We sell equipment to small butchers and restaurant kitchens that now mince by hand or send the work out. We want an electric meat grinder of our own that stands on a counter and takes the size 22 knives and plates they already buy.

1. Volume is 3,000 a year. Factory cost, with its share of tooling, should stay under 450 euros.
2. It must mince 250 kg/h of chilled, boned strips through 7 mm holes.
3. Supply is 220 V, 50 Hz, from an earthed 10 A socket. Users work in batches of up to 25 minutes, then let it cool.
4. It must take trade plates 82 to 83 mm across and 9 mm thick, with an 11.1 mm bore and a 5 mm rim notch, and knives for a 12.7 mm square.
5. Without pusher and cord it may measure 500 mm long, 340 mm wide and 510 mm high. Two people lift it, so 36 kg is the limit.
6. A bowl 140 mm high must slide under the outlet.
7. The feed tray must hold 3.5 kg of meat without heaping and bear 70 N.
8. With everything that lifts off removed, the feed opening may be at most 52 mm across and must stand at least 120 mm above the auger. The pusher must never reach the auger.
9. All parts that meat touches, apart from any fixed feed passage, must come off for washing without tools. No catch or lock may need more than 120 N by hand. Food surfaces must stand hot water and detergent.
10. Controls are forward, stop and reverse. The machine must not restart by itself after a power cut, and a jam must not wreck it.
11. Gear oil must not reach the food, and meat juice must not reach the gears or motor.

# The design

**What 250 kg/h asks of the auger and motor**

I start with the rate. At about 165 rpm, 250 kg/h is 250,000 / (165 × 60) = 25 g a turn. At the motor's shaft I allow 12 kJ for each kilogram of cold strips, which gives 0.83 kW, so I take an 850 W four-pole motor at 1,400 rpm. Its torque is 850 / 146.6 = 5.8 N m. A reduction of 8.47 makes that 49 N m at the auger before losses. For a jam I allow 120 N m, an estimate still to be tested, and size the torque path for it.

The auger is 65 mm across on a 30 mm root. Its lead is about 52 mm under the feed opening and falls to 35 mm at the knife, so the meat is packed as it moves. The thick flight leaves about 2,240 mm² free, or 117 cm³ a turn under the feed. The 25 g needs a fifth of that. Eight straight flutes in the barrel leave ribs that stop the meat from turning with the auger.

**Fitting head, gears and motor into 500 mm**

The head is 220 mm long from the stud's tip to the barrel's rear, the motor 238 mm and the gear case about 91 mm. In a row, with all three in one case or with the head standing in front of it, they take at least 549 mm. Both layouts break the limit. So I lay the head inside the case, above the motor, with the gear case upright behind both. That gives 450 mm. It also lifts the auger's axis to 255 mm, and the bowl needs that height.

A single pair of gears would have to span motor and head, at least 75 + 50.5 = 125.5 mm between centres. Its wheel would be 224 mm across, in a case that can otherwise be 200 mm wide. Two stages, 24:69 and 18:53, keep both wheels at about 110 mm. The fast pair is helical for quiet running. In a jam the slow pair carries 120 / 0.053 = 2,260 N. On 22 mm of face at module 2 that is about 167 MPa of tooth bending, which case-hardened 16MnCr5 takes, with an endurance of about 430 MPa.

**Keeping the thrust out of the gearbox**

The handwheel presses the plate, the plate the knife, and the knife the collar of a stud in the auger. The auger bears through a nylon washer and the flange of its bronze bush on the barrel's back wall. The thrust therefore closes inside the head, and the gear shafts can run in plain ball bearings. A square tail slides into a coupling, so the auger pulls out by hand.

The weakest place in the stud is the trade's 12.7 mm square: 120,000 / (0.208 × 12.7³) = 282 MPa of shear in a jam. Soft stainless would yield, so the stud is hardened 420. The auger's own 17.8 mm square sees about 105 MPa. Cast 304 yields in shear at about 118 MPa, so there is little to spare.

The plate has to stand the same jam, which puts 120 / 0.040 = 3,000 N on its notch. A 4 mm pin would see about 240 MPa of shear and might bend. So a key 4.8 mm wide fills the notch along 7 of the plate's 9 mm and is welded into a slot in the barrel's wall. That wall sets the size of the barrel's nose. At 11.4 mm thick, the slot's edge sees 3,000 / (6.7 × 11.4) + 6 × 3,000 × 7.1 / (6.7 × 11.4²) = 186 MPa. Cast 304 yields at about 205 MPa, too close to rely on while the torque is an estimate. A nose 14 mm smaller would save 0.6 kg, but its 4.4 mm wall would see about 600 MPa. The key itself bends at about 280 MPa, so it is cut from cold-drawn 304 bar.

**A head that comes out without tools**

A bolted flange needs a spanner. A bayonet would have to turn the barrel, whose feed window must end upright. I slide the barrel straight into an aluminium socket instead. A 14 mm peg in a 14.4 mm slot sets the window and takes the torque. An M16 × 2 spindle with an 84 mm lever clamps the barrel from the side. At 100 N the clamp is roughly 8.4 N m / (0.2 × 0.016 m) = 2.6 kN, and 1.5 turns back clear the barrel.

With the head out, a hand can reach the coupling, and an instruction to unplug the machine first is not enough. So the barrel holds a sealed switch in the socket's wall closed. Once the barrel has come 15 mm out, the switch breaks the relay's coil circuit and the drive stops. It adds a little to the cost.

**The throat is a guard**

If the guard came off with the tray, the opening left in the case top would be only 32 mm above the auger. So the neck is screwed down. Its 50.6 mm throat starts 125 mm above the auger. The tray's short spigot drops into it, and the pusher's collar lands on the tray with the ram still 7 mm clear of the auger.

**Oil on one side, juice on the other**

The gears splash in 200 ml of oil. A lip seal closes the output shaft. Between that seal and the auger's bush the socket floor falls to a drain, so a leak from either side runs out under the machine. A second seal sits in the motor's flange, with a weep hole behind it.

**Materials and processes at 3,000 a year**

Barrel, auger, neck and handwheel are investment castings in 304. Machining an auger flight or a spoked wheel from solid would waste most of the bar. The castings carry at least 0.8 mm of stock where they are turned. The knife is cast, hardened and ground, and the plate is turned, drilled, hardened and ground, both in 420.

Gear case, cover and socket are cast A356 with about 1.5° of draft on most walls, and the seats for bearings and barrel are bored. Iron would weigh 2.7 times as much and eat into the 36 kg.

The cost aim decides the case. A drawn shell needs large dies, while 1.5 mm 304 sheet can be cut and folded on standard tools and welded. Only the tray gets a draw die, with walls sloping 25° so that one draw is enough. Lever and lever block are chromed zinc die castings, and the pusher is moulded polypropylene.

I buy the motor with a standard FF100 flange, and also the bearings, seals, cam switch, barrel switch, relay, capacitors and 8 A cutout. The relay picks up only with the switch at 0, so the motor waits after a power cut.

**Putting it together**

Wheels and bearings are pressed on to their shafts. The shafts go into the gear case as a meshed pair, and the cover closes on two dowels. The motor enters from outside with its pinion on, through a 44 mm port, so it can be changed without taking off the gearbox's cover. Coupling and socket follow, the socket with the barrel switch already in it. The welded case is lowered over this drive. The locating ring, neck and top bolt tie the two together, then come oil, lever block, switch, wiring, bottom plate and feet. The barrel slides in and is locked, and auger, knife, plate, handwheel, bracket, tray and pusher complete it.

**Check against the brief**

1. Cost: not costed; parts and tools must be priced before release. The folded case, the standard motor flange and the bought electrics serve it.
2. 250 kg/h: to be tested. The auger has the room if a fifth of it fills. The motor has only 2% over my assumed 12 kJ/kg; if the meat takes more, it must be larger.
3. Supply: met, with the cutout at 8 A. Batches of 25 minutes: to be tested. The motor is rated for 30 minutes, but no duct guides its air.
4. Plates and knives: met. The recess is 83.1 mm so that 83 mm plates enter, which leaves an 82 mm plate 1.1 mm of play. The stud's 10.9 mm pilot centres it. The key is 4.8 mm for the 5 mm notch, the stud's square 12.7 mm.
5. Size: met, 450 × 300 × 460 mm within 500 × 340 × 510 mm. Mass: about 31.5 kg, to be confirmed on the scale.
6. Bowl: met, with 158 mm under the handwheel for 140 mm.
7. Tray: volume not shown. It holds about 3.9 litres level; 3.5 kg is 3.3 litres of solid meat, which leaves 15% for gaps. If a trial load heaps, the walls must rise. It is designed for 80 N, and its stiffness is to be tested.
8. Guarding: met, 50.6 mm and 125 mm. The pusher stops 7 mm short, or 6.5 mm with the tray off.
9. Washing without tools: met. Hot water and detergent: to be tested on the hardened 420 of knife, plate and stud, which can stain if left wet. Lock force: designed for 100 N; release after a day's work is to be tested.
10. Controls and restart: met by the 2-0-1 switch and the relay that picks up only at 0. Jam: designed for 120 N m, with the plate's key and the wall round it; to be tested. If a jam gives over 130 N m, the drive needs a torque limiter.
11. Oil and juice: met by layout, with the seals to be tested.

Some weak spots stay open. Knife and plate together can lose only 2 mm to regrinding before the handwheel meets the barrel; I must ask the buyer if that is enough. An oil change means turning the machine over. The handwheel's thread is 304 on 304 and wants food grease against galling; if washing makes it seize, the handwheel needs another alloy. The nylon washer will wear, which uses up the same 2 mm, so it must be sold as a spare.

design.py (build123d, millimetres) builds the pieces and their assembly, and ends with product, the parts list, where each made piece names the folder of its shop programs. Its other words: bodies: what moves as one, the first standing still; joins: how the copies of a body hold; joints: a tree, each at 0 in the pose drawn; holds_by: the pair that keeps a setting, or hand, or load; stops: copies that meet at the end of a range; couples: gears, screws, belts and cables; cables: drawn only; order: each copy with the way it comes from, and how far; show: about six seconds of the product at work; comes_out: pulls right out; carries: the load of its use; yearly: how many are made in a year; spec: the ratings, loads, sizes and flows of such a product. Part 1 of 3:

FILE: design.py
"""Size 22 countertop meat grinder. Pieces of the drive line lie along their own Z, measured from the front panel, with Y up."""
from math import acos, asin, atan, cos, degrees, hypot, pi, radians, sin, tan

from build123d import *


# Case
CASE_L, CASE_W, CASE_Z, CREASE_Z, TOP_Z, SLOPE = 350, 200, 26, 198, 320, 18
SHEET, BEND_R = 1.5, 2
FLANGE_W = 23  # turned in under each side
RAIL_L, RAIL_W, RAIL_H = 116, 30, 14  # channel under the top, from which the drive hangs
LOUVRE_L, LOUVRE_W, LOUVRE_H = 92, 15, 6  # ends mitred by the turret's tool and not rounded
LOUVRE_Z = [83 + 26 * k for k in range(4)]  # lower lips; the rear panel has the same four
FOOT_D, FOOT_TOP_D, FOOT_H, FOOT_INSET = 36, 19, CASE_Z - SHEET, 14
FEET = [(x, s * (CASE_W / 2 - FOOT_INSET)) for x in (FOOT_INSET, CASE_L - FOOT_INSET) for s in (-1, 1)]
BOTTOM_L, BOTTOM_W = CASE_L - 4, CASE_W - 4
VENT_D, VENT_PITCH, VENT_COUNT, VENT_X = 8, 13, (16, 8), 143  # from under the fan to the motor's flange
RATING_L, RATING_H, RATING_T, RATING_AT = 110, 68, 0.8, (75, 91)
RATING_HOLES = [(a * (RATING_L / 2 - 5.5), b * (RATING_H / 2 - 5.5)) for a in (-1, 1) for b in (-1, 1)]
BADGE_L, BADGE_H, BADGE_AT = 88, 41, (203, 79)
CLEAR = {4: 4.5, 5: 5.5, 6: 6.6, 8: 9, 12: 12.5, 16: 16.5}
CLINCH_HOLE, EARTH_HOLE, TAPPING_HOLE, BOLT_HOLE, SINK_D = 8.75, 6.4, 2.3, 10, 9.5
CLINCH_SHANK, FOOT_NUT_H, EARTH_NUT_H = 0.9, 4, 2

# Electrics
SWITCH_AT, SWITCH_SIDE, SWITCH_PITCH, SWITCH_THROW, SWITCH_HOLE = (312, 77), 64, 48, 30, 12
SWITCH_HOLES = [(a * SWITCH_PITCH / 2, b * SWITCH_PITCH / 2) for a in (-1, 1) for b in (-1, 1)]
EARTH_AT = (-89, 86)
MOTOR_EARTH, BOTTOM_EARTH = (-58, 60), (290, -25)  # each earth wire has its own screw
GLAND_AT, CUTOUT_AT = (0, 50), (78, 150)  # on the rear panel
RELAY_AT, RELAY_PITCH, RELAY_FOOT, RELAY_H = (-81, 160), 44, 2, 20  # on the rear panel, above the oil and outside all that can drip from the top
RELAY_HOLES = [(RELAY_AT[0], RELAY_AT[1] + s * RELAY_PITCH / 2) for s in (-1, 1)]
CAPACITORS, CAN_D, CAN_H = [(285, 56), (327, 56)], 40, 84  # with their caps

# Head: takes the trade's size 22 (Enterprise) plates, 82 to 83 across with a 7/16 inch bore, and knives for a 1/2 inch square
AXIS_Z = 255
PLATE_D, PLATE_FRONT, PLATE_BACK, PLATE_BORE, PLATE_HOLE, PLATE_PITCH = 82.6, -51, -42, 11.1, 7, 9.3
PLATE_HOLES = [(PLATE_PITCH * j * sin(pi / 3), PLATE_PITCH * (i + j / 2)) for i in range(-4, 5) for j in range(-4, 5) if 4 <= i * i + i * j + j * j <= 13]
NOTCH_W, NOTCH_R, KEY_W, KEY_R, KEY_BACK, KEY_CORNER = 5, 39.2, 4.8, 39, -40.8, 1.5  # the key runs back from the barrel's mouth
KNIFE_D, KNIFE_HUB, KNIFE_BACK, KNIFE_SQUARE = 74, 28, -33, 12.7
RECESS_D, CHAMBER_D, STUD_PILOT, REGRIND = 83.1, 78, 10.9, 2.5  # the knife may lose REGRIND before the plate meets the stud's square
STUD_TIP = -72
STUD_COLLAR, STUD_THREAD, STUD_PITCH, STUD_RELIEF, STUD_END = 26, 18, 1.5, 15.7, -7
AUGER_D, AUGER_ROOT, AUGER_FRONT, AUGER_BACK = 65, 30, -30, 111
FLIGHT_X, FLIGHT_TURNS, FLIGHT_SQUEEZE, FLIGHT_TIP = (-28.5, 102), 3, 0.7, 9  # the lead falls from 57 to 35
JOURNAL_D, DRIVE_SQUARE, JOURNAL_END, AUGER_END = 24, 18, 151, 176
BUSH_D, BUSH_PRESS, BUSH_PLAY, BUSH_FLANGE, BUSH_FRONT, BUSH_SEAT = 30, 0.06, 0.15, 44, 115, 118
BARREL_D, BARREL_BORE, BARREL_MOUTH, BARREL_BACK, BARREL_END, LAND_X = 88, 67, -49, 125, 148, 20
NOSE_D, NOSE_PITCH, NOSE_LEAD_D, NOSE_FRONT, NOSE_BACK, RECESS_X = 110, 3, 106, -40.5, -27, -40  # the thread starts behind the plate's key, and the wall before it carries the key
PEG_D, PEG_X, PEG_R, PEG_SLOT = 14, 8, 51, 14.4  # the peg meets its slot in the socket and takes the torque
SEAT_D, SEAT_R, TIP_D, BARREL_PLAY = 11.5, 41, 10, 0.2  # the lock's tip stays clear of its seat's sides
WHEEL_D, RIM_D, RIM_X, SPOKE_T, SPOKE_GAP, SPOKE_TURN = 194, 11, -49.5, 7, 71, 70
HUB_D, HUB_FRONT, HUB_BACK, HUB_OPENING, HUB_RELIEF = 122, -57, -30, 77, -43
RING_D, RING_T, RING_BORE, RING_PCD, RING_SINK, GROOVE_W, GROOVE_R = 126, 10, 88.4, 102, 5.5, 15, 54
SENSE_X, SENSE_TURN, SENSE_THREAD, SENSE_PITCH, SENSE_R, SENSE_L = 110, 225, 12, 1, BARREL_D / 2 + 0.5, 38  # the switch that the barrel holds closed

# Head lock: these pieces lie along their own Z, measured from the middle plane of the case
LOCK_X, LOCK_PAD, LOCK_THREAD, LOCK_PITCH, LOCK_TURN = 48, 64, 16, 2, -5
INSERT_D, INSERT_PITCH, INSERT_L = 20, 1.5, 18  # the spindle runs in bronze
BLOCK_L, BLOCK_H, BLOCK_FLATS, BLOCK_FACE, BLOCK_SCREW, BLOCK_SINK = 69, 51, (22, 15), 97.5, 26, 4.5
LEVER_L, LEVER_HEAD, LEVER_HUB, LEVER_FACE, LEVER_BACK, LEVER_FOOT = 84, 39, 24, 135, 122, 95
SPINDLE_END, KNURL_D, DIE_WALL = 126, 18, 2.5

# Feed
NECK_X, NECK_D, NECK_H, NECK_FLANGE, NECK_FLANGE_T, NECK_SCREW, NECK_SINK = 84, 74, 95, 104, 10, 44.5, 5.5
THROAT_D = 50.6  # the fixed throat keeps a hand from the auger with the tray off too
SADDLE_D, SADDLE_R, SADDLE_DROP, NECK_SEAL_Z = 60, BARREL_D / 2 + 0.5, 31, -16  # the neck's foot rides over the barrel's window, sealed in the socket
SPIGOT_D, SPIGOT_BORE, SPIGOT_L = 50, 48, 45
TRAY_L, TRAY_W, TRAY_H, TRAY_T, TRAY_RIM, TRAY_R, TRAY_SLOPE, TRAY_FILLET, TRAY_X = 396, 300, 45, 0.8, 11, 40, 25, 8, 180
TRAY_Z = TOP_Z + NECK_H
STRIP_W, STRIP_T, BRACKET_X, BRACKET_BASE, BRACKET_TOP, BRACKET_TAB, EAR_L = 26, 2, 322, 104, 140, 20, 30
KNOB_Y, BOLT_X, PLUG_X = 36, 194, 266
GRIP_D, GRIP_L, COLLAR_D, PUSHER_WALL = 41.5, 115, 62, 2.5
RAM_D, RAM_L = 46.5, 121

# Drive: 1400 rpm x 24/69 x 18/53 = 165 rpm, in 200 ml of 80W-90 oil
FAST, SLOW, FAST_CENTRES = (1.5, 24, 69), (2, 18, 53), 72  # module, pinion, wheel; the fast pair is helical, its pinion right-handed
HELIX = degrees(acos(FAST[0] * (FAST[1] + FAST[2]) / 2 / FAST_CENTRES))
BACKLASH, PRESS, SEAL_PRESS, PIN_PRESS = 0.2, 0.03, 0.02, 0.02
SEAT_PLAY = 0.015  # H7: the bearings are tight on their shafts and slide into their seats
LAY_Y = -SLOW[0] * (SLOW[1] + SLOW[2]) / 2
MOTOR_Y = LAY_Y - FAST_CENTRES
MOTOR_FACE, MOTOR_FLANGE, MOTOR_SPIGOT, MOTOR_PCD, MOTOR_SHAFT, MOTOR_SHAFT_L = 250, 120, 80, 100, 19, 40  # IEC flange FF100, IEC 80 shaft
MOTOR_FLANGE_T, PINION_HUB_D, PINION_PORT = 8, 30, 44  # the motor comes off from outside, with its pinion
FLOOR_X, BOSS_X, JOINT_X, GASKET_T, EAR_T, LID_X, GEAR_WALL, DRAFT = 257, 269, 292, 0.5, 8, 320, 4.5, 1.5
TUB_R, SUMP_R, EAR_D, EAR_OUT, DOWEL_D = 57, 26, 14, 11, 6
PILOT_D, PILOT_X, SOCKET_PCD, SOCKET_FLANGE, SOCKET_FLANGE_X, SOCKET_TAIL = 66, 242, 90, 106, 240, 76
FRONT_BEARING, REAR_BEARING, LAY_BEARING = (25, 52, 15), (20, 47, 14), (17, 40, 12)  # 6205, 6204, 6203
OUTPUT_SEAL, INPUT_SEAL, OUTPUT_SEAL_X = (24, 40, 7), (25, 40, 7), 246  # DIN 3760
NECK_SEAL, SOCKET_SEAL, MOTOR_SEAL = (56, 2), (PILOT_D, 2.5), (84, 2.5)  # O-rings: bore, cord
GROOVE_WIDE, GROOVE_DEEP = 1.32, 0.76  # of an O-ring's cord
PINION_X, FIRST_X, LAY_TEETH_X, SECOND_X = (271, 291), (273, 289), (293, 317), (294, 316)
WEB_HOLE, WEB_PCD, WEB_COUNT = 20, 64, 6  # lighten both wheels
LAY_SEAT, LAY_COLLAR, OUTPUT_SEAT, OUTPUT_COLLAR, END_PLAY = 22, 27, 25, 30, 0.3
MOTOR_KEY, LAY_KEY, OUTPUT_KEY = (6, 6, 32, 3.5), (6, 6, 14, 3.5), (8, 7, 20, 4)  # DIN 6885: wide, high, long, sunk
COUPLING_D, COUPLING_X, SHAFT_FRONT, CROSS_PIN_D, CROSS_PIN_X = 35, (152, 200), 178, 5, 189
NOSE_SHAFT_D, LEAD_IN = 21.5, 20  # the lead-in that DIN 3760 asks for the output seal

# Drain: juice from the auger's bush and oil from the output seal run out under the machine
DRAIN_X, DRAIN_PAD, DRAIN_THREAD, DRAIN_PITCH, ELBOW, BARB_L = 223, 52, 12, 1.5, 16, 18  # the elbow's barb swings under the socket's flange as it is screwed in
HOSE_BORE, HOSE_D, HOSE_BEND, HOSE_Y, HOSE_END = 10, 13, 32, 62, 14

CUT = Mode.SUBTRACT
LEAN = tan(radians(SLOPE))
TOP_IN = TOP_Z - SHEET
TOP_PAD = TOP_IN - AXIS_Z
BOLT_PAD = TOP_PAD - STRIP_T
COVER_X = JOINT_X + 0.8 * GASKET_T  # the screws squeeze the gasket by a fifth
TUB_TURN = degrees(asin((TUB_R - SUMP_R) / (LAY_Y - MOTOR_Y)))


def polar(r, angle, y=0):
    return (r * cos(radians(angle)), y + r * sin(radians(angle)))


def four(pcd, y=0):
    return [polar(pcd / 2, 45 + 90 * k, y) for k in range(4)]


RING_HOLES, SOCKET_HOLES, MOTOR_HOLES = four(RING_PCD), four(SOCKET_PCD), four(MOTOR_PCD, MOTOR_Y)
# An ear is the middle of the wall's curve, its radius, and the way that the ear points
SCREW_EARS = [(y, r, a) for y, r, angles in ((0, TUB_R, (50, 130)), (LAY_Y / 2, TUB_R, (0, 180)), (LAY_Y, TUB_R, (-TUB_TURN, 180 + TUB_TURN)), (MOTOR_Y, SUMP_R, (225, 315))) for a in angles]
DOWEL_EARS = [(-8, TUB_R, 0), (LAY_Y + 8, TUB_R, 180)]
COVER_HOLES, DOWELS = ([polar(r + EAR_OUT, a, y) for y, r, a in ears] for ears in (SCREW_EARS, DOWEL_EARS))


# Features that several pieces use

def rod(d, z0, z1, at=((0, 0),), mode=Mode.ADD, on=Plane.XY):
    """Cylinders along the plane's normal."""
    with Locations(on), Locations(*[(x, y, (z0 + z1) / 2) for x, y in at]):
        Cylinder(d / 2, abs(z1 - z0), mode=mode)


def turned(*outline, at=((0, 0),), mode=Mode.ADD, on=Plane.XY, r=0):
    """The outline, as (diameter, z), revolved about the plane's normal, its corners rounded to r."""
    section = Face(Wire.make_polygon([(d / 2, 0, z) for d, z in outline]))
    if r:
        section = section.fillet_2d(r, [v for v in section.vertices() if v.X > 0])
    with Locations(on), Locations(*at):
        add(Solid.revolve(section, 360, Axis.Z), mode=mode)


def circles(z, *diameters):
    """The piece's round edges at this height."""
    return [e for e in edges().filter_by(GeomType.CIRCLE).filter_by_position(Axis.Z, z - 0.01, z + 0.01) if any(abs(2 * e.radius - d) < 1.5 for d in diameters)]


def outside(contour, way, reach=200):
    """Turns away what lies outside a contour that starts at an end face; way points off that end."""
    end = contour[0][1]
    turned((0, end + 5 * way), (0, end), *contour, (reach, contour[-1][1]), (reach, end + 5 * way), mode=CUT)


def inside(contour, at=((0, 0),), mode=CUT):
    """Bores out what lies inside a contour."""
    turned((0, contour[0][1]), *contour, (0, contour[-1][1]), at=at, mode=mode)


def cone(d, z0, z1, at=((0, 0),), mode=Mode.ADD, on=Plane.XY, draft=DRAFT):
    """A drafted boss or core, d across at z0 and wider toward z1."""
    turned((0, z0), (d, z0), (d + 2 * abs(z1 - z0) * tan(radians(draft)), z1), (0, z1), at=at, mode=mode, on=on)


def tapped(d, pitch, z, depth, at=((0, 0),), on=Plane.XY):
    """A blind thread from z; the drill goes three pitches further."""
    way, core = depth / abs(depth), d - pitch
    floor = z + depth + way * 3 * pitch
    turned((0, z), (d, z), (d, z + depth), (core, z + depth), (core, floor), (0, floor + way * 0.3 * core), at=at, mode=CUT, on=on)


def square_end(side, z0, z1):
    with BuildSketch(Plane.XY.offset(z0), mode=Mode.PRIVATE) as waste:
        Circle(side * 2)
        Rectangle(side, side, mode=CUT)
    extrude(waste.sketch, z1 - z0, mode=CUT)


def keyseat(key, d, z):
    with BuildSketch(Plane.YZ.offset(d / 2 - key[3]), mode=Mode.PRIVATE) as seat, Locations((0, z)):
        SlotOverall(key[2], key[0], rotation=90)
    extrude(seat.sketch, key[1], mode=CUT)


def keyway_top(key, d):
    return d / 2 - key[3] + key[1] + 0.3


def keyed_bore(key, d, z0, z1):
    turned((0, z0), (d + 1, z0), (d, z0 + 0.5), (d, z1 - 0.5), (d + 1, z1), (0, z1), mode=CUT)
    with Locations((0, 0, z0)):
        Box(keyway_top(key, d), key[0], z1 - z0, align=(Align.MIN, Align.CENTER, Align.MIN), mode=CUT)


def pitch_d(module, count, helix=0):
    return module * count / cos(radians(helix))


def helix_lead(module, count, helix):
    return pi * pitch_d(module, count, helix) / tan(radians(helix))


def teeth(module, count, z0, z1, helix=0):
    """Involute teeth of 20 degrees, the first on X halfway along them; a positive helix is right-handed."""
    pitch, alpha = pitch_d(module, count, helix) / 2, atan(tan(radians(20)) / cos(radians(helix)))
    base, root, tip = pitch * cos(alpha), pitch - 1.25 * module, pitch + module
    involute = lambda a: tan(a) - a
    half = lambda r: degrees(pi / 2 / count - BACKLASH / 4 / pitch + involute(alpha) - involute(acos(min(base / r, 1))))
    start = root + 0.3 * module
    flank = [(r, half(r)) for r in (start + (tip - start) * k / 4 for k in range(5))]
    foot = half(start) + degrees(0.15 * module / root)
    with BuildLine(mode=Mode.PRIVATE) as tooth:
        for s in (-1, 1):
            Spline(*[polar(r, s * h) for r, h in flank])
            Line(polar(start, s * half(start)), polar(root, s * foot))
        RadiusArc(polar(tip, -half(tip)), polar(tip, half(tip)), -tip)
        RadiusArc(polar(root, foot), polar(root, 360 / count - foot), -root)
    outline = Wire([edge.rotate(Axis.Z, 360 * k / count) for k in range(count) for edge in tooth.edges()])
    if helix:
        twist = 360 * (z1 - z0) / helix_lead(module, count, helix)
        add(Solid.extrude_linear_with_rotation(Location((0, 0, z0), -twist / 2) * Face(outline), (0, 0, z0), (0, 0, z1 - z0), twist))
    else:
        extrude(Pos(Z=z0) * Face(outline), z1 - z0, dir=(0, 0, 1))


def bent(path, thickness, x0, x1):
    """Sheet from x0 to x1 along its middle line, given as (y, z)."""
    with BuildSketch(Plane.YZ.offset(x0), mode=Mode.PRIVATE) as section:
        with BuildLine():
            FilletPolyline(*path, radius=BEND_R + thickness / 2)
        trace(line_width=thickness)
    extrude(section.sketch, x1 - x0, dir=(1, 0, 0))


# Case

SIDE_Y = CASE_W / 2 - SHEET / 2
SIDE_TOP = TOP_IN + SHEET / 2 * sin(radians(SLOPE))
SIDE_PATH = [(FLANGE_W - CASE_W / 2, CASE_Z + SHEET / 2), (-SIDE_Y, CASE_Z + SHEET / 2), (-SIDE_Y, CREASE_Z), (-SIDE_Y + (SIDE_TOP - CREASE_Z) * LEAN, SIDE_TOP)]
SLOPE_FACE = Plane((0, -SIDE_Y, CREASE_Z), x_dir=(1, 0, 0), z_dir=(0, -1, LEAN))
LOCK_HOLES = [(LOCK_X - BLOCK_SCREW, 14), (LOCK_X, 27), (LOCK_X + BLOCK_SCREW, 14)]
LOCK_UP = (AXIS_Z - CREASE_Z) * hypot(1, LEAN)
SIDE_HOLES = [(SWITCH_AT, SWITCH_HOLE), *[((SWITCH_AT[0] + x, SWITCH_AT[1] + z), CLEAR[4]) for x, z in SWITCH_HOLES],
              *[((RATING_AT[0] + x, RATING_AT[1] + z), TAPPING_HOLE) for x, z in RATING_HOLES]]
HOOD_W, HOOD_Z, HOOD_NICK = CASE_W - 2 * SHEET, CASE_Z + SHEET, 1.5
HOOD_CREASE = CREASE_Z - SHEET / 2 * tan(radians(SLOPE / 2))
HOOD_TOP_W = HOOD_W - 2 * (TOP_IN - HOOD_CREASE) * LEAN
HEAD_HOLE = 88.9
FRONT_HOLES = [((0, AXIS_Z), HEAD_HOLE), *[((y, AXIS_Z + z), CLEAR[6]) for y, z in RING_HOLES]]
REAR_HOLES = [(GLAND_AT, CLEAR[16]), (CUTOUT_AT, CLEAR[12]), (EARTH_AT, EARTH_HOLE), (MOTOR_EARTH, EARTH_HOLE), *[(at, CLEAR[4]) for at in RELAY_HOLES]]
TOP_HOLES = [((NECK_X, 0), SADDLE_D + 3), ((BOLT_X, 0), BOLT_HOLE), ((PLUG_X, 0), 18),
             *[((NECK_X, s * NECK_SCREW), CLEAR[6]) for s in (-1, 1)], *[((BRACKET_X, s * KNOB_Y), CLINCH_HOLE) for s in (-1, 1)]]


def make_far_side():
    with BuildPart() as side:
        bent(SIDE_PATH, SHEET, 0, CASE_L)
        rod(CLINCH_HOLE, CASE_Z, HOOD_Z, [(x, y) for x, y in FEET if y < 0], CUT)
    return side.part


def make_near_side():
    with BuildPart() as side:
        add(make_far_side())
        for at, d in SIDE_HOLES:
            rod(d, HOOD_W / 2, CASE_W / 2, [at], CUT, Plane.XZ)
        for x, d in LOCK_HOLES:
            rod(d, -SHEET, SHEET, [(x, LOCK_UP)], CUT, SLOPE_FACE)
    return side.part


def make_hood():
    """Front, top and rear of the case in one sheet."""
    with BuildPart() as louvre:
        with BuildSketch(Plane.YZ):
            Polygon((0, -SHEET), (LOUVRE_W, -SHEET), (LOUVRE_W, 0), (0, LOUVRE_H), align=None)
        extrude(amount=LOUVRE_L / 2, both=True)
        chamfer_ends = [(-LOUVRE_L / 2, -SHEET), (LOUVRE_L / 2, -SHEET), (LOUVRE_L / 2, 0), (LOUVRE_L / 2 - LOUVRE_H, LOUVRE_H), (LOUVRE_H - LOUVRE_L / 2, LOUVRE_H), (-LOUVRE_L / 2, 0)]
        with BuildSketch(Plane.XZ):
            Polygon(*chamfer_ends, align=None)
        extrude(amount=-LOUVRE_W, mode=Mode.INTERSECT)
    ends = [Plane((x, 0, z), x_dir=(0, way, 0), z_dir=(way, 0, 0)) for x, way in ((0, -1), (CASE_L, 1)) for z in LOUVRE_Z]
    with BuildPart() as hood:
        with BuildSketch(Plane.XZ):
            with BuildLine():
                FilletPolyline((SHEET / 2, HOOD_Z), (SHEET / 2, TOP_Z - SHEET / 2), (CASE_L - SHEET / 2, TOP_Z - SHEET / 2), (CASE_L - SHEET / 2, HOOD_Z), radius=BEND_R + SHEET / 2)
            trace(line_width=SHEET)
        extrude(amount=CASE_W, both=True)
        edge = [(HOOD_W / 2 - HOOD_NICK, HOOD_Z), (HOOD_W / 2, HOOD_Z + HOOD_NICK), (HOOD_W / 2, HOOD_CREASE), (HOOD_TOP_W / 2, TOP_IN), (HOOD_TOP_W / 2, TOP_Z)]
        with BuildSketch(Plane.YZ):
            Polygon(*edge, *[(-y, z) for y, z in edge[::-1]], align=None)
        extrude(amount=CASE_L, mode=Mode.INTERSECT)
        for holes, plane, z in ((FRONT_HOLES, Plane.YZ, 0), (REAR_HOLES, Plane.YZ, CASE_L - SHEET), (TOP_HOLES, Plane.XY, TOP_IN)):
            for at, d in holes:
                rod(d, z, z + SHEET, [at], CUT, plane)
        with Locations((0, -GROOVE_R / 2, AXIS_Z)):
            Box(2 * SHEET, GROOVE_R, GROOVE_W + 1, mode=CUT)
        with Locations(*ends):
            add(louvre.part)
        with Locations(*[end.offset(-SHEET) for end in ends]):
            add(louvre.part, mode=CUT)
    return hood.part


RAIL_PATH = [((STRIP_T - RAIL_W) / 2, -RAIL_H), ((STRIP_T - RAIL_W) / 2, -STRIP_T / 2), ((RAIL_W - STRIP_T) / 2, -STRIP_T / 2), ((RAIL_W - STRIP_T) / 2, -RAIL_H)]


def make_cross_rail():
    with BuildPart() as rail:
        bent(RAIL_PATH, STRIP_T, -RAIL_L / 2, RAIL_L / 2)
        rod(BOLT_HOLE, -STRIP_T, 0, mode=CUT)
    return rail.part

BOTTOM_HOLES = [*[(at, CLEAR[6]) for at in FEET], *[(at, CLEAR[8]) for at in CAPACITORS], (BOTTOM_EARTH, EARTH_HOLE), ((DRAIN_X, HOSE_Y), HOSE_D + 3)]


def make_bottom_plate():
    with BuildPart() as plate:
        with BuildSketch():
            with Locations((CASE_L / 2, 0)):
                Rectangle(BOTTOM_L, BOTTOM_W)
            with Locations((VENT_X, 0)), GridLocations(VENT_PITCH, VENT_PITCH, *VENT_COUNT):
                Circle(VENT_D / 2, mode=CUT)
            for at, d in BOTTOM_HOLES:
                with Locations(at):
                    Circle(d / 2, mode=CUT)
        extrude(amount=SHEET)
    return plate.part


FOOT_BELT, FOOT_SEAT = 8, 15


def make_foot():
    with BuildPart() as foot:
        turned((22, 0), (FOOT_D - 3, 0), (FOOT_D, FOOT_BELT), (FOOT_TOP_D, FOOT_H), (CLEAR[6], FOOT_H), (CLEAR[6], FOOT_SEAT), (13, FOOT_SEAT))
        fillet(circles(0, FOOT_D - 3), 1.5)
    return foot.part

def make_rating_plate():
    with BuildPart() as plate:
        with BuildSketch():
            RectangleRounded(RATING_L, RATING_H, 4)
            with Locations(*RATING_HOLES):
                Circle(1.7, mode=CUT)
        extrude(amount=RATING_T)
    return plate.part


def make_badge():
    with BuildPart() as badge:
        with BuildSketch():
            Ellipse(BADGE_L / 2, BADGE_H / 2)
        extrude(amount=RATING_T)
    return badge.part


# Head

SIDEWAYS = Plane((0, 0, 0), x_dir=(0, 0, 1), z_dir=(-1, 0, 0))
UPWARD = Plane((0, 0, 0), x_dir=(0, 0, 1), z_dir=(0, 1, 0))
DOWNWARD = Plane((0, 0, 0), x_dir=(0, 0, 1), z_dir=(0, -1, 0))
SLANTED = Plane((0, 0, 0), x_dir=(0, 0, 1), z_dir=(*polar(1, SENSE_TURN), 0))
WAX_STOCK, CAST_BARREL_D, WINDOW_D = 0.8, BARREL_D - 0.6, 52


def barrel_room():
    """Plate recess, knife chamber and fluted bore, as cast."""
    s = WAX_STOCK
    with BuildPart() as room:
        inside([(RECESS_D - 2 * s, BARREL_MOUTH - s), (RECESS_D - 2 * s, RECESS_X - s), (CHAMBER_D, RECESS_X - s), (CHAMBER_D, AUGER_FRONT - 1),
                (BARREL_BORE, AUGER_FRONT), (BARREL_BORE, BUSH_SEAT - 3), (BARREL_BORE - 6, BUSH_SEAT)], mode=Mode.ADD)
        fillet(circles(AUGER_FRONT - 1, CHAMBER_D), 0.8)
        # eight flutes leave the ribs, straight so that the wax die's core draws out
        inside([(16, AUGER_FRONT - 2), (16, AUGER_BACK - 14), (4, AUGER_BACK - 6)], [polar(BARREL_BORE / 2 - 4, 22.5 + 45 * k) for k in range(8)], Mode.ADD)
    return room.part


def barrel_casting():
    s = WAX_STOCK
    with BuildPart() as barrel:
        turned((0, BARREL_MOUTH - s), (NOSE_D + 2 * s, BARREL_MOUTH - s), (NOSE_D + 2 * s, NOSE_BACK - 1), (CAST_BARREL_D, NOSE_BACK + 4),
               (CAST_BARREL_D, LAND_X - 2), (BARREL_D + 2 * s, LAND_X + 2), (BARREL_D + 2 * s, BARREL_BACK + s), (BUSH_FLANGE + 2 * s, BARREL_BACK + s),
               (BUSH_FLANGE + 2 * s, BARREL_END + s), (0, BARREL_END + s), r=s)
        add(barrel_room(), mode=CUT)
        rod(BUSH_D - 2 * s, BUSH_SEAT, BARREL_END + s, mode=CUT)
        rod(WINDOW_D, 0, BARREL_D, [(NECK_X, 0)], CUT, UPWARD)
        turned((0, SEAT_R), (PEG_D, SEAT_R), (PEG_D, PEG_R - 1), (PEG_D - 2, PEG_R), (0, PEG_R), at=[(PEG_X, 0)], on=SIDEWAYS)
    return barrel.part


BARREL_REAR = [(BUSH_FLANGE - 2, BARREL_END), (BUSH_FLANGE, BARREL_END - 1), (BUSH_FLANGE, BARREL_BACK), (BARREL_D - BARREL_PLAY - 3, BARREL_BACK),
               (BARREL_D - BARREL_PLAY, BARREL_BACK - 1.5), (BARREL_D - BARREL_PLAY, LAND_X - 2)]
BARREL_NOSE = [(NOSE_LEAD_D - 1, BARREL_MOUTH), (NOSE_LEAD_D, BARREL_MOUTH + 0.5), (NOSE_LEAD_D, NOSE_FRONT), (NOSE_D, NOSE_FRONT + 2), (NOSE_D, NOSE_BACK + 1)]
BARREL_RECESS = [(RECESS_D + 1, BARREL_MOUTH), (RECESS_D, BARREL_MOUTH + 0.5), (RECESS_D, RECESS_X)]


def key_slot(r0, r1, mode=Mode.ADD):
    """The room of the plate's key, open past the barrel's mouth."""
    with BuildSketch(UPWARD.offset(r0), mode=Mode.PRIVATE) as slot, Locations((BARREL_MOUTH, 0)):
        RectangleRounded(2 * (KEY_BACK - BARREL_MOUTH), KEY_W, KEY_CORNER)
    extrude(slot.sketch, r1 - r0, mode=mode)


def make_plate_key():
    with BuildPart() as key:
        key_slot(KEY_R, NOSE_LEAD_D / 2)
        rod(2 * NOSE_D, BARREL_MOUTH - 20, BARREL_MOUTH, mode=CUT)
    return key.part


def make_barrel():
    with BuildPart() as barrel:
        add(barrel_casting())
        outside(BARREL_REAR, 1)
        outside(BARREL_NOSE, -1)
        inside(BARREL_RECESS)
        rod(BUSH_D, BUSH_SEAT, BARREL_END, mode=CUT)
        rod(SEAT_D, SEAT_R, BARREL_D, [(LOCK_X, 0)], CUT, SIDEWAYS)
        key_slot(KEY_R, NOSE_D, CUT)
    return barrel.part


BUSH_OUTSIDE = [(BUSH_D - 1, BARREL_END), (BUSH_D + BUSH_PRESS, BARREL_END - 1.5), (BUSH_D + BUSH_PRESS, BUSH_SEAT), (BUSH_FLANGE, BUSH_SEAT), (BUSH_FLANGE, BUSH_FRONT)]


def make_bush():
    with BuildPart() as bush:
        turned(*BUSH_OUTSIDE, (JOURNAL_D + 2, BUSH_FRONT), (JOURNAL_D, BUSH_FRONT + 1), (JOURNAL_D, BARREL_END))
    return bush.part


FLIGHT_OFFSET = AUGER_D / 2 + WAX_STOCK - FLIGHT_TIP
FLIGHT_HEEL = degrees(acos((AUGER_ROOT / 2 - FLIGHT_TIP) / FLIGHT_OFFSET))
AUGER_TAIL = [(JOURNAL_D - 3, AUGER_END), (JOURNAL_D - 1, AUGER_END - 1), (JOURNAL_D - 1, JOURNAL_END + 1), (JOURNAL_D - BUSH_PLAY, JOURNAL_END - 1), (JOURNAL_D - BUSH_PLAY, AUGER_BACK), (BUSH_FLANGE + 2, AUGER_BACK)]


def flight_turn(z):
    """Degrees that the left-hand flight has turned at z; its lead shortens toward the knife."""
    f = (z - FLIGHT_X[0]) / (FLIGHT_X[1] - FLIGHT_X[0])
    return -360 * f * (FLIGHT_TURNS + FLIGHT_SQUEEZE * (1 - f))


def auger_casting():
    s, root = WAX_STOCK, AUGER_ROOT / 2
    front, back = AUGER_FRONT - s, FLIGHT_X[1] + 2.5
    crest = [Vector(FLIGHT_OFFSET, 0) + polar(FLIGHT_TIP, a) for a in (-FLIGHT_HEEL, 0, FLIGHT_HEEL)]
    with BuildLine() as section:
        ThreePointArc(*crest)
        Line(crest[2], polar(root, FLIGHT_HEEL))
        ThreePointArc(polar(root, FLIGHT_HEEL), (-root, 0), polar(root, -FLIGHT_HEEL))
        Line(polar(root, -FLIGHT_HEEL), crest[0])
    with BuildPart() as run_outs:
        with Locations((0, AUGER_D / 2, front), (0, -AUGER_D / 2, back)):
            Box(2 * AUGER_D, AUGER_D, 20)
        rod(AUGER_ROOT + 2, front - 20, back + 20, mode=CUT)
    stations = [front + (back - front) * k / 60 for k in range(61)]
    with BuildPart() as auger:
        add(Solid.make_loft([section.wire().moved(Location((0, 0, z), flight_turn(z))) for z in stations]))
        add(run_outs.part, mode=CUT)
        turned((0, back - 1), (AUGER_ROOT - 1, back - 1), (AUGER_ROOT - 1, back + 1), (BUSH_FLANGE, AUGER_BACK - 2.5), (BUSH_FLANGE, AUGER_BACK + s),
               (JOURNAL_D + 2 * s, AUGER_BACK + s), (JOURNAL_D + 2 * s, AUGER_END + s), (0, AUGER_END + s))
        fillet(circles(AUGER_BACK + s, JOURNAL_D + 2 * s), s)
    return auger.part


def make_auger():
    with BuildPart() as auger:
        add(auger_casting())
        outside(AUGER_TAIL, 1)
        outside([(AUGER_D, AUGER_FRONT), (AUGER_D, AUGER_BACK)], -1)
        square_end(DRIVE_SQUARE - 0.2, JOURNAL_END, AUGER_END)
        tapped(STUD_THREAD, STUD_PITCH, AUGER_FRONT, STUD_END - AUGER_FRONT + 3)
    return auger.part


STUD_SHOULDER = PLATE_BACK + REGRIND
STUD_NOSE = [(8.5, STUD_TIP), (10.5, STUD_TIP + 1), (10.5, STUD_TIP + 3), (8, STUD_TIP + 3), (8, STUD_TIP + 6), (STUD_PILOT, STUD_TIP + 7),
             (STUD_PILOT, STUD_SHOULDER), (16.5, STUD_SHOULDER), (17.5, STUD_SHOULDER + 0.5), (17.5, KNIFE_BACK), (STUD_COLLAR, KNIFE_BACK)]
STUD_TAIL = [(STUD_RELIEF, STUD_END), (STUD_THREAD, STUD_END - 1.5), (STUD_THREAD, AUGER_FRONT + 4), (STUD_RELIEF, AUGER_FRONT + 4), (STUD_RELIEF, AUGER_FRONT), (STUD_COLLAR, AUGER_FRONT)]


def make_knife_stud():
    with BuildPart() as stud:
        turned((0, STUD_TIP), *STUD_NOSE, *STUD_TAIL[::-1], (0, STUD_END))
        square_end(KNIFE_SQUARE, PLATE_BACK, KNIFE_BACK)
    return stud.part


def make_knife(stock=0):
    """Four arms, each with a raked edge and a narrow land on the plate."""
    face = PLATE_BACK - stock
    with BuildPart() as arm:
        with BuildSketch(Plane.YZ):
            Polygon((-6, face), (-3, face), (-3, PLATE_BACK + 1), (5, PLATE_BACK + 1), (5, KNIFE_BACK - 2), (0, KNIFE_BACK - 2), (-6, PLATE_BACK + 0.05), align=None)
        extrude(amount=KNIFE_D)
        rod(KNIFE_D, face, KNIFE_BACK, mode=Mode.INTERSECT)
    with BuildPart() as knife:
        rod(KNIFE_HUB, PLATE_BACK + 1, KNIFE_BACK + stock)
        with PolarLocations(0, 4):
            add(arm.part)
        rod(KNIFE_HUB, face, PLATE_BACK + 1, mode=CUT)
        with BuildSketch(Plane.XY.offset(face)):
            RectangleRounded(KNIFE_SQUARE + 0.4, KNIFE_SQUARE + 0.4, 1)
        extrude(amount=KNIFE_BACK + stock - face, mode=CUT)
    return knife.part


def make_plate():
    with BuildPart() as plate:
        turned((PLATE_BORE, PLATE_FRONT), (PLATE_D - 1, PLATE_FRONT), (PLATE_D, PLATE_FRONT + 0.5), (PLATE_D, PLATE_BACK - 0.5), (PLATE_D - 1, PLATE_BACK), (PLATE_BORE, PLATE_BACK))
        with BuildSketch(Plane.XY.offset(PLATE_FRONT)):
            with Locations(*PLATE_HOLES):
                Circle(PLATE_HOLE / 2)
            with Locations((0, NOTCH_R + NOTCH_W / 2)):
                SlotCenterToCenter(NOTCH_W, NOTCH_W, rotation=90)
        extrude(amount=PLATE_BACK - PLATE_FRONT, mode=CUT)
    return plate.part


def handwheel_casting():
    s, rim = WAX_STOCK, (WHEEL_D - RIM_D) / 2
    inner, outer = HUB_D / 2 - 2, rim - 3
    with BuildPart() as web:
        with BuildSketch(Plane.XY.offset(RIM_X)):
            Circle(rim + 1)
            for k in range(3):
                with BuildLine(mode=Mode.PRIVATE) as window:
                    CenterArc((0, 0), (inner + outer) / 2, 60 - SPOKE_GAP / 2 + 120 * k, SPOKE_GAP)
                SlotArc(window.edge(), outer - inner, mode=CUT)
        extrude(amount=SPOKE_T / 2, both=True)
        fillet(web.edges().filter_by(Plane.XY), 1.5)
    with BuildPart() as wheel:
        rod(HUB_D, HUB_FRONT, HUB_BACK + s)
        fillet(wheel.edges().sort_by(Axis.Z)[0], 3)
        add(web.part)
        with Locations((0, 0, RIM_X)):
            Torus(rim, RIM_D / 2)
        inside([(HUB_OPENING + 1.6, HUB_FRONT), (HUB_OPENING, HUB_FRONT + 0.8), (HUB_OPENING, PLATE_FRONT + s), (NOSE_D - 5, PLATE_FRONT + s), (NOSE_D - 5, HUB_BACK + s)])
        fillet(circles(PLATE_FRONT + s, NOSE_D - 5), s)
    return wheel.part


HUB_INSIDE = [(NOSE_D + 1, HUB_BACK), (NOSE_D, HUB_BACK - 0.5), (NOSE_D, HUB_RELIEF), (NOSE_D + 1, HUB_RELIEF), (NOSE_D + 1, PLATE_FRONT)]


def make_handwheel():
    with BuildPart() as wheel:
        add(handwheel_casting())
        rod(HUB_D + 2, HUB_BACK, HUB_BACK + 2, mode=CUT)
        inside(HUB_INSIDE)
    return wheel.part


RING_OUTSIDE = [(RING_D - 9, -RING_T), (RING_D, -RING_T + 4.5), (RING_D, 0)]
RING_INSIDE = [(RING_BORE + 1, -RING_T), (RING_BORE, -RING_T + 0.5), (RING_BORE, 0)]
GROOVE_CORNER, GROOVE_END = 3, PEG_X + PEG_D / 2 + 0.5


def peg_groove(width, z0, z1):
    with BuildSketch(Plane.XY.offset(z0), mode=Mode.PRIVATE) as groove, Locations((-GROOVE_R / 2, 0)):
        RectangleRounded(GROOVE_R, width, GROOVE_CORNER)
    extrude(groove.sketch, z1 - z0, mode=CUT)


def make_locating_ring():
    with BuildPart() as ring:
        turned(*RING_OUTSIDE, *RING_INSIDE[::-1])
        peg_groove(GROOVE_W, -RING_T, 0)
        rod(CLEAR[5], -RING_T, 0, RING_HOLES, CUT)
        rod(SINK_D, -RING_T, RING_SINK - RING_T, RING_HOLES, CUT)
    return ring.part


# Head lock

BLOCK_BACK = Plane((0, 0, SIDE_Y - (AXIS_Z - CREASE_Z) * LEAN + SHEET / 2 * hypot(1, LEAN) + 0.5), x_dir=(1, 0, 0), z_dir=(0, LEAN, 1))
BLOCK_HOLES = [(-BLOCK_SCREW, 0), (BLOCK_SCREW, 0)]


def block_body(inset):
    """The eight-sided wedge, or with inset the room in it."""
    a, b = (f / 2 for f in BLOCK_FLATS)
    quarter = [(BLOCK_L / 2, b), (a, BLOCK_H / 2)]
    half = quarter + [(-x, y) for x, y in quarter[::-1]]
    with BuildPart() as body:
        with BuildSketch(Plane.XY.offset(LOCK_PAD)) as outline:
            Polygon(*half, *[(-x, -y) for x, y in half], align=None)
            offset(amount=(BLOCK_FACE - LOCK_PAD) * tan(radians(2)) - inset, kind=Kind.INTERSECTION)
            fillet(outline.vertices(), 2.5)
        extrude(amount=BLOCK_FACE - LOCK_PAD - inset, taper=2)
        fillet(body.edges().group_by(Axis.Z)[-1], 0.8)
    return body.part


def make_lever_block():
    seat, well = BLOCK_FACE - BLOCK_SINK, BLOCK_FACE - 5
    with BuildPart() as block:
        add(block_body(0))
        add(block_body(DIE_WALL), mode=CUT)
        with BuildSketch(Plane.XY.offset(BLOCK_FACE - 1)), GridLocations(2 * BLOCK_SCREW + 7, 0, 2, 1):
            Rectangle(8, 5.5)
        extrude(amount=LOCK_PAD - BLOCK_FACE, taper=1.5)
        split(bisect_by=BLOCK_BACK, keep=Keep.TOP)
        cone(22, LOCK_PAD, well, draft=1)
        cone(LEVER_HUB + 7, well - DIE_WALL, BLOCK_FACE - 1)
        cone(10.5, LOCK_PAD, seat, BLOCK_HOLES, draft=1)
        cone(14.5, seat - DIE_WALL, BLOCK_FACE - 1, BLOCK_HOLES)
        cone(LEVER_HUB + 2.5, well, BLOCK_FACE, mode=CUT)
        cone(LOCK_THREAD + 1, LOCK_PAD, well, mode=CUT, draft=1)
        cone(10.2, seat, BLOCK_FACE, BLOCK_HOLES, CUT)
        cone(CLEAR[5], LOCK_PAD, seat, BLOCK_HOLES, CUT, draft=1)
    return block.part


LEVER_CORES = [polar(14.2, a) for a in (90, 180, 270)]


def lever_pocket(grow):
    end = LEVER_L
    with BuildPart() as pocket:
        with BuildSketch(Plane.XY.offset(LEVER_BACK)) as outline:
            Polygon((12.6, -6.8), (end - 18, -4), (end - 14, -6.5), (end - 7, -6.5), (end - 2.8, -2.8), (end - 2.8, 2.8), (end - 7, 6.5), (end - 14, 6.5), (end - 18, 4), (12.6, 6.8), align=None)
            if grow:
                offset(amount=grow, kind=Kind.INTERSECTION)
            fillet(outline.vertices(), 2)
        extrude(amount=LEVER_FACE - LEVER_BACK - DIE_WALL + grow, taper=2)
    return pocket.part


def lever_casting():
    h, end = LEVER_HEAD / 2, LEVER_L
    upper = [(0, h), (h - 8.5, 9.5), (end - 20, 6.5), (end - 16, 9.5), (end - 6, 9.5), (end, 4)]
    with BuildPart() as lever:
        with BuildSketch(Plane.XY.offset(LEVER_BACK)) as outline:
            Polygon((-h, 0), *[(x, -y) for x, y in upper], *upper[::-1], align=None)
            fillet(outline.vertices(), 1.5)
        extrude(amount=LEVER_FACE - LEVER_BACK, taper=1.5)
        fillet(lever.edges().group_by(Axis.Z)[-1], 0.8)
        add(lever_pocket(0), mode=CUT)
        cone(LEVER_HUB, LEVER_FOOT, LEVER_BACK, draft=0.6)
        cone(KNURL_D - 1.4, LEVER_FACE - DIE_WALL, LEVER_FOOT, mode=CUT, draft=0.6)
        cone(2.8, LEVER_FACE - DIE_WALL, LEVER_BACK, LEVER_CORES, CUT, draft=1)
    return lever.part


def make_lever():
    with BuildPart() as lever:
        add(lever_casting())
        inside([(KNURL_D, LEVER_FOOT), (KNURL_D, SPINDLE_END), (KNURL_D - 3, SPINDLE_END + 0.9)])
    return lever.part


SPINDLE_RELIEF = LOCK_PAD + 4
SPINDLE = [(TIP_D - 2, SEAT_R), (TIP_D, SEAT_R + 1), (TIP_D, SEAT_R + 5), (12.5, SEAT_R + 5), (LOCK_THREAD, SEAT_R + 7), (LOCK_THREAD, SPINDLE_RELIEF),
           (13, SPINDLE_RELIEF), (13, SPINDLE_RELIEF + 4), (LOCK_THREAD, SPINDLE_RELIEF + 4), (LOCK_THREAD, LEVER_FOOT),
           (KNURL_D + PRESS, LEVER_FOOT), (KNURL_D + PRESS, SPINDLE_END - 1), (KNURL_D - 2, SPINDLE_END)]


def make_lock_spindle():
    """Its outer end is knurled into the lever."""
    with BuildPart() as spindle:
        turned((0, SEAT_R), *SPINDLE, (0, SPINDLE_END))
    return spindle.part


# Feed

NECK_HOLES = [(0, -NECK_SCREW), (0, NECK_SCREW)]
NECK_FOOT = [(SADDLE_D - 0.1, -SADDLE_DROP), (SADDLE_D - 0.1, 0)]
NECK_GROOVE_D = SADDLE_D - 2 * GROOVE_DEEP * NECK_SEAL[1]
NECK_GROOVE = [NECK_SEAL_Z + s * GROOVE_WIDE * NECK_SEAL[1] / 2 for s in (-1, 1)]


def neck_casting():
    """One smooth throat from the tray to the barrel."""
    s = WAX_STOCK
    with BuildPart() as neck:
        rod(NECK_FLANGE, -s, NECK_FLANGE_T)
        rod(NECK_D, 0, NECK_H)
        rod(SADDLE_D + 2 * s, -SADDLE_DROP, 0)
        fillet(circles(NECK_FLANGE_T, NECK_FLANGE, NECK_D), 1.5)
        fillet(circles(NECK_H, NECK_D) + circles(-s, SADDLE_D + 2 * s), s)
        inside([(THROAT_D, -SADDLE_DROP), (THROAT_D, NECK_H - 2), (THROAT_D + 4, NECK_H)])
        rod(2 * SADDLE_R, -NECK_D, NECK_D, [(0, AXIS_Z - TOP_Z)], CUT, Plane.YZ)
        rod(CLEAR[5] + 0.3, -s, NECK_FLANGE_T, NECK_HOLES, CUT)
        rod(SINK_D, NECK_FLANGE_T - NECK_SINK, NECK_FLANGE_T, NECK_HOLES, CUT)
    return neck.part

def make_feed_neck():
    with BuildPart() as neck:
        add(neck_casting())
        outside(NECK_FOOT, -1)
        turned(*[(NECK_GROOVE_D, z) for z in NECK_GROOVE], *[(NECK_D, z) for z in NECK_GROOVE[::-1]], mode=CUT)
    return neck.part


TRAY_RUN = TRAY_H * tan(radians(TRAY_SLOPE))


def tray_form(inset):
    """All that lies over the tray's underside, or with inset over its top side."""
    shrink = TRAY_RIM + TRAY_RUN + inset * tan(radians(45 - TRAY_SLOPE / 2))
    rim = TRAY_H - TRAY_T + inset
    with BuildPart() as form:
        with BuildSketch(Plane.XY.offset(inset)):
            RectangleRounded(TRAY_L - 2 * shrink, TRAY_W - 2 * shrink, TRAY_R + TRAY_RIM - shrink)
        extrude(amount=TRAY_H, taper=-TRAY_SLOPE)
        fillet(form.edges().group_by(Axis.Z)[0], TRAY_FILLET - inset)
        with Locations((0, 0, rim)):
            Box(TRAY_L + 100, TRAY_W + 100, 20, align=(Align.CENTER, Align.CENTER, Align.MIN))
        fillet(form.faces().filter_by(Plane.XY).sort_by(Axis.Z)[1].inner_wires()[0].edges(), 3.5 + inset)
    return form.part


def make_tray():
    with BuildPart() as tray:
        add(tray_form(0))
        add(tray_form(TRAY_T), mode=CUT)
        with BuildSketch():
            RectangleRounded(TRAY_L, TRAY_W, TRAY_R + TRAY_RIM)
        extrude(amount=TRAY_H + 1, mode=Mode.INTERSECT)
        rod(SPIGOT_BORE, 0, TRAY_T, [(NECK_X - TRAY_X, 0)], CUT)
    return tray.part


def make_spigot():
    with BuildPart() as spigot:
        rod(SPIGOT_D, -SPIGOT_L, 0)
        rod(SPIGOT_BORE, -SPIGOT_L, 0, mode=CUT)
    return spigot.part


def mirrored(half):
    return [(-y, z) for y, z in half[::-1]] + half


BRACKET_H = NECK_H - STRIP_T
BRACKET_PATH = mirrored([(BRACKET_BASE / 2, STRIP_T / 2), (BRACKET_TOP / 2, BRACKET_H - STRIP_T / 2), (BRACKET_TOP / 2 - BRACKET_TAB, BRACKET_H - STRIP_T / 2)])
CRADLE_Y = TRAY_W / 2 - TRAY_RIM - TRAY_RUN + 1.2
EAR_R = STRIP_W / 2 - 0.5
EAR_TIP = polar(EAR_L, 90 - TRAY_SLOPE)
CRADLE_PATH = mirrored([(CRADLE_Y, STRIP_T / 2), (CRADLE_Y + EAR_TIP[0], STRIP_T / 2 + EAR_TIP[1])])

def make_bracket():
    with BuildPart() as bracket:
        bent(BRACKET_PATH, STRIP_T, -STRIP_W / 2, STRIP_W / 2)
        rod(CLEAR[6], 0, STRIP_T, [(0, -KNOB_Y), (0, KNOB_Y)], CUT)
    return bracket.part


def make_cradle():
    with BuildPart() as cradle:
        bent(CRADLE_PATH, STRIP_T, -STRIP_W / 2, STRIP_W / 2)
        corners = [e for e in cradle.edges().filter_by_position(Axis.Z, EAR_TIP[1], EAR_L) if abs(e.length - STRIP_T) < 0.01]
        fillet(corners, EAR_R)
    return cradle.part


def grip_body(inset):
    """The domed grip, or with inset the room in it, which has more draft."""
    r, neck = GRIP_D / 2 - 1 - inset, GRIP_L - GRIP_D / 2 + 1
    with BuildPart() as body:
        with BuildSketch(Plane.XZ):
            with BuildLine():
                Polyline((r, neck), (r + 1 + 0.3 * inset, 0), (0, 0), (0, neck + r))
                RadiusArc((0, neck + r), (r, neck), r)
            make_face()
        revolve(axis=Axis.Z)
    return body.part


def make_pusher_grip():
    w = PUSHER_WALL
    with BuildPart() as grip:
        add(grip_body(0))
        add(grip_body(w), mode=CUT)
        turned((GRIP_D - 1.4 * w, 0), (GRIP_D - 1.3 * w, -w), (RAM_D - 2 * w - 0.4, -w), (RAM_D - 2 * w - 0.3, 0), (COLLAR_D, 0), (COLLAR_D - 0.1, w), (GRIP_D - w, w))
        fillet(circles(w, GRIP_D), 1.5)
    return grip.part


def make_pusher_ram():
    w, foot = PUSHER_WALL, -PUSHER_WALL - RAM_L
    with BuildPart() as ram:
        turned((0, foot), (RAM_D - 2.5, foot), (RAM_D, -w), (COLLAR_D - 0.1, -w), (COLLAR_D, 0), (RAM_D - 2 * w, 0), (RAM_D - 2 * w - 4.4, foot + w), (0, foot + w))
        fillet(ram.edges().sort_by(Axis.Z)[0], 3.5)
        fillet(ram.edges().filter_by_position(Axis.Z, foot + w, foot + w).filter_by(GeomType.CIRCLE), 1)
    return ram.part


# Drive castings

DIE_STOCK, SOCKET_FRONT_D = 1.2, 120
SOCKET_REAR = [(SOCKET_FLANGE - 1, MOTOR_FACE), (SOCKET_FLANGE, MOTOR_FACE - 0.5), (SOCKET_FLANGE, SOCKET_FLANGE_X - 2)]
SOCKET_GROOVE_D, SOCKET_GROOVE_X = PILOT_D + 2 * GROOVE_WIDE * SOCKET_SEAL[1], MOTOR_FACE - GROOVE_DEEP * SOCKET_SEAL[1]
SOCKET_PILOT = [(SOCKET_GROOVE_D, MOTOR_FACE), (SOCKET_GROOVE_D, SOCKET_GROOVE_X), (PILOT_D + 1, SOCKET_GROOVE_X), (PILOT_D, SOCKET_GROOVE_X - 0.5), (PILOT_D, DRAIN_X - 8)]
SADDLE_SEAT = [(SADDLE_D + 2, TOP_PAD), (SADDLE_D, TOP_PAD - 1), (SADDLE_D, 0)]
SOCKET_BORE = [(BARREL_D + 2, SHEET), (BARREL_D, SHEET + 1), (BARREL_D, BARREL_BACK)]
SOCKET_CORE = [(BARREL_D - 2 * DIE_STOCK, SHEET - DIE_STOCK), (BARREL_D - 5 * DIE_STOCK, BARREL_BACK - DIE_STOCK), (80, BARREL_BACK - DIE_STOCK),
               (59, BARREL_END - 3), (PILOT_D - 2 * DIE_STOCK, MOTOR_FACE + DIE_STOCK)]  # from the end of the auger's bush the floor falls to the drain
NECK_SEATS = [(NECK_X, -NECK_SCREW), (NECK_X, NECK_SCREW)]
BLOCK_SEATS = [(LOCK_X - BLOCK_SCREW, 0), (LOCK_X + BLOCK_SCREW, 0)]


def socket_casting():
    s, top = DIE_STOCK, TOP_PAD + DIE_STOCK
    with BuildPart() as socket:
        turned((0, SHEET - s), (SOCKET_FRONT_D, SHEET - s), (SOCKET_FRONT_D, 18), (101, 20), (101, BARREL_BACK + 5), (SOCKET_TAIL, 150), (SOCKET_TAIL, SOCKET_FLANGE_X - 2.5),
               (SOCKET_FLANGE + 2 * s, SOCKET_FLANGE_X - 0.8), (SOCKET_FLANGE + 2 * s, MOTOR_FACE + s), (0, MOTOR_FACE + s), r=1.5)
        cone(NECK_D, top, 0, [(NECK_X, 0)], on=UPWARD)
        with BuildSketch(UPWARD.offset(top)), Locations((NECK_X, 0)):
            SlotCenterToCenter(2 * NECK_SCREW, 15, rotation=90)
        extrude(amount=-top, taper=-DRAFT)
        cone(15, -10, 0, NECK_SEATS, on=UPWARD, draft=9)
        cone(19, BOLT_PAD + s, 0, [(BOLT_X, 0)], on=UPWARD)
        cone(22, DRAIN_PAD, 0, [(DRAIN_X, 0)], on=DOWNWARD)
        with BuildSketch(UPWARD), Locations((LOCK_X - 4, -(LOCK_PAD + s + 0.5) / 2)):
            RectangleRounded(2 * BLOCK_SCREW + 24, LOCK_PAD + s + 0.5, 3)
        extrude(amount=15, both=True, taper=2)
        inside(SOCKET_CORE)
        cone(SADDLE_D - 4 * s, 0, top, [(NECK_X, 0)], CUT, UPWARD, 1)
    return socket.part


def make_head_socket():
    with BuildPart() as socket:
        add(socket_casting())
        outside(SOCKET_REAR, 1)
        inside(SOCKET_PILOT)
        turned((SOCKET_TAIL + 1, SOCKET_FLANGE_X), (130, SOCKET_FLANGE_X), (130, SOCKET_FLANGE_X - 5), (SOCKET_TAIL + 1, SOCKET_FLANGE_X - 5), mode=CUT)
        rod(150, -1, SHEET, mode=CUT)
        inside(SOCKET_BORE)
        rod(2 * MOTOR_FACE, TOP_PAD, TOP_PAD + 5, [(NECK_X, 0)], CUT, UPWARD)
        rod(RAIL_W, BOLT_PAD, TOP_PAD, [(BOLT_X, 0)], CUT, UPWARD)
        rod(2 * MOTOR_FACE, LOCK_PAD, LOCK_PAD + 5, [(LOCK_X, 0)], CUT, SIDEWAYS)
        turned((0, TOP_PAD), *SADDLE_SEAT, (0, 0), at=[(NECK_X, 0)], mode=CUT, on=UPWARD)
        rod(INSERT_D, 0, LOCK_PAD, [(LOCK_X, 0)], CUT, SIDEWAYS)
        rod(DRAIN_THREAD, 0, DRAIN_PAD, [(DRAIN_X, 0)], CUT, DOWNWARD)
        rod(SENSE_THREAD, 0, BARREL_D, [(SENSE_X, 0)], CUT, SLANTED)
        peg_groove(PEG_SLOT, 0, GROOVE_END)
        tapped(5, 0.8, SHEET, 11.5, RING_HOLES)
        tapped(5, 0.8, TOP_PAD, -12, NECK_SEATS, UPWARD)
        tapped(8, 1.25, BOLT_PAD, -17, [(BOLT_X, 0)], UPWARD)
        tapped(5, 0.8, LOCK_PAD, -12.5, BLOCK_SEATS, SIDEWAYS)
        rod(CLEAR[6], SOCKET_FLANGE_X, MOTOR_FACE, SOCKET_HOLES, CUT)
    return socket.part
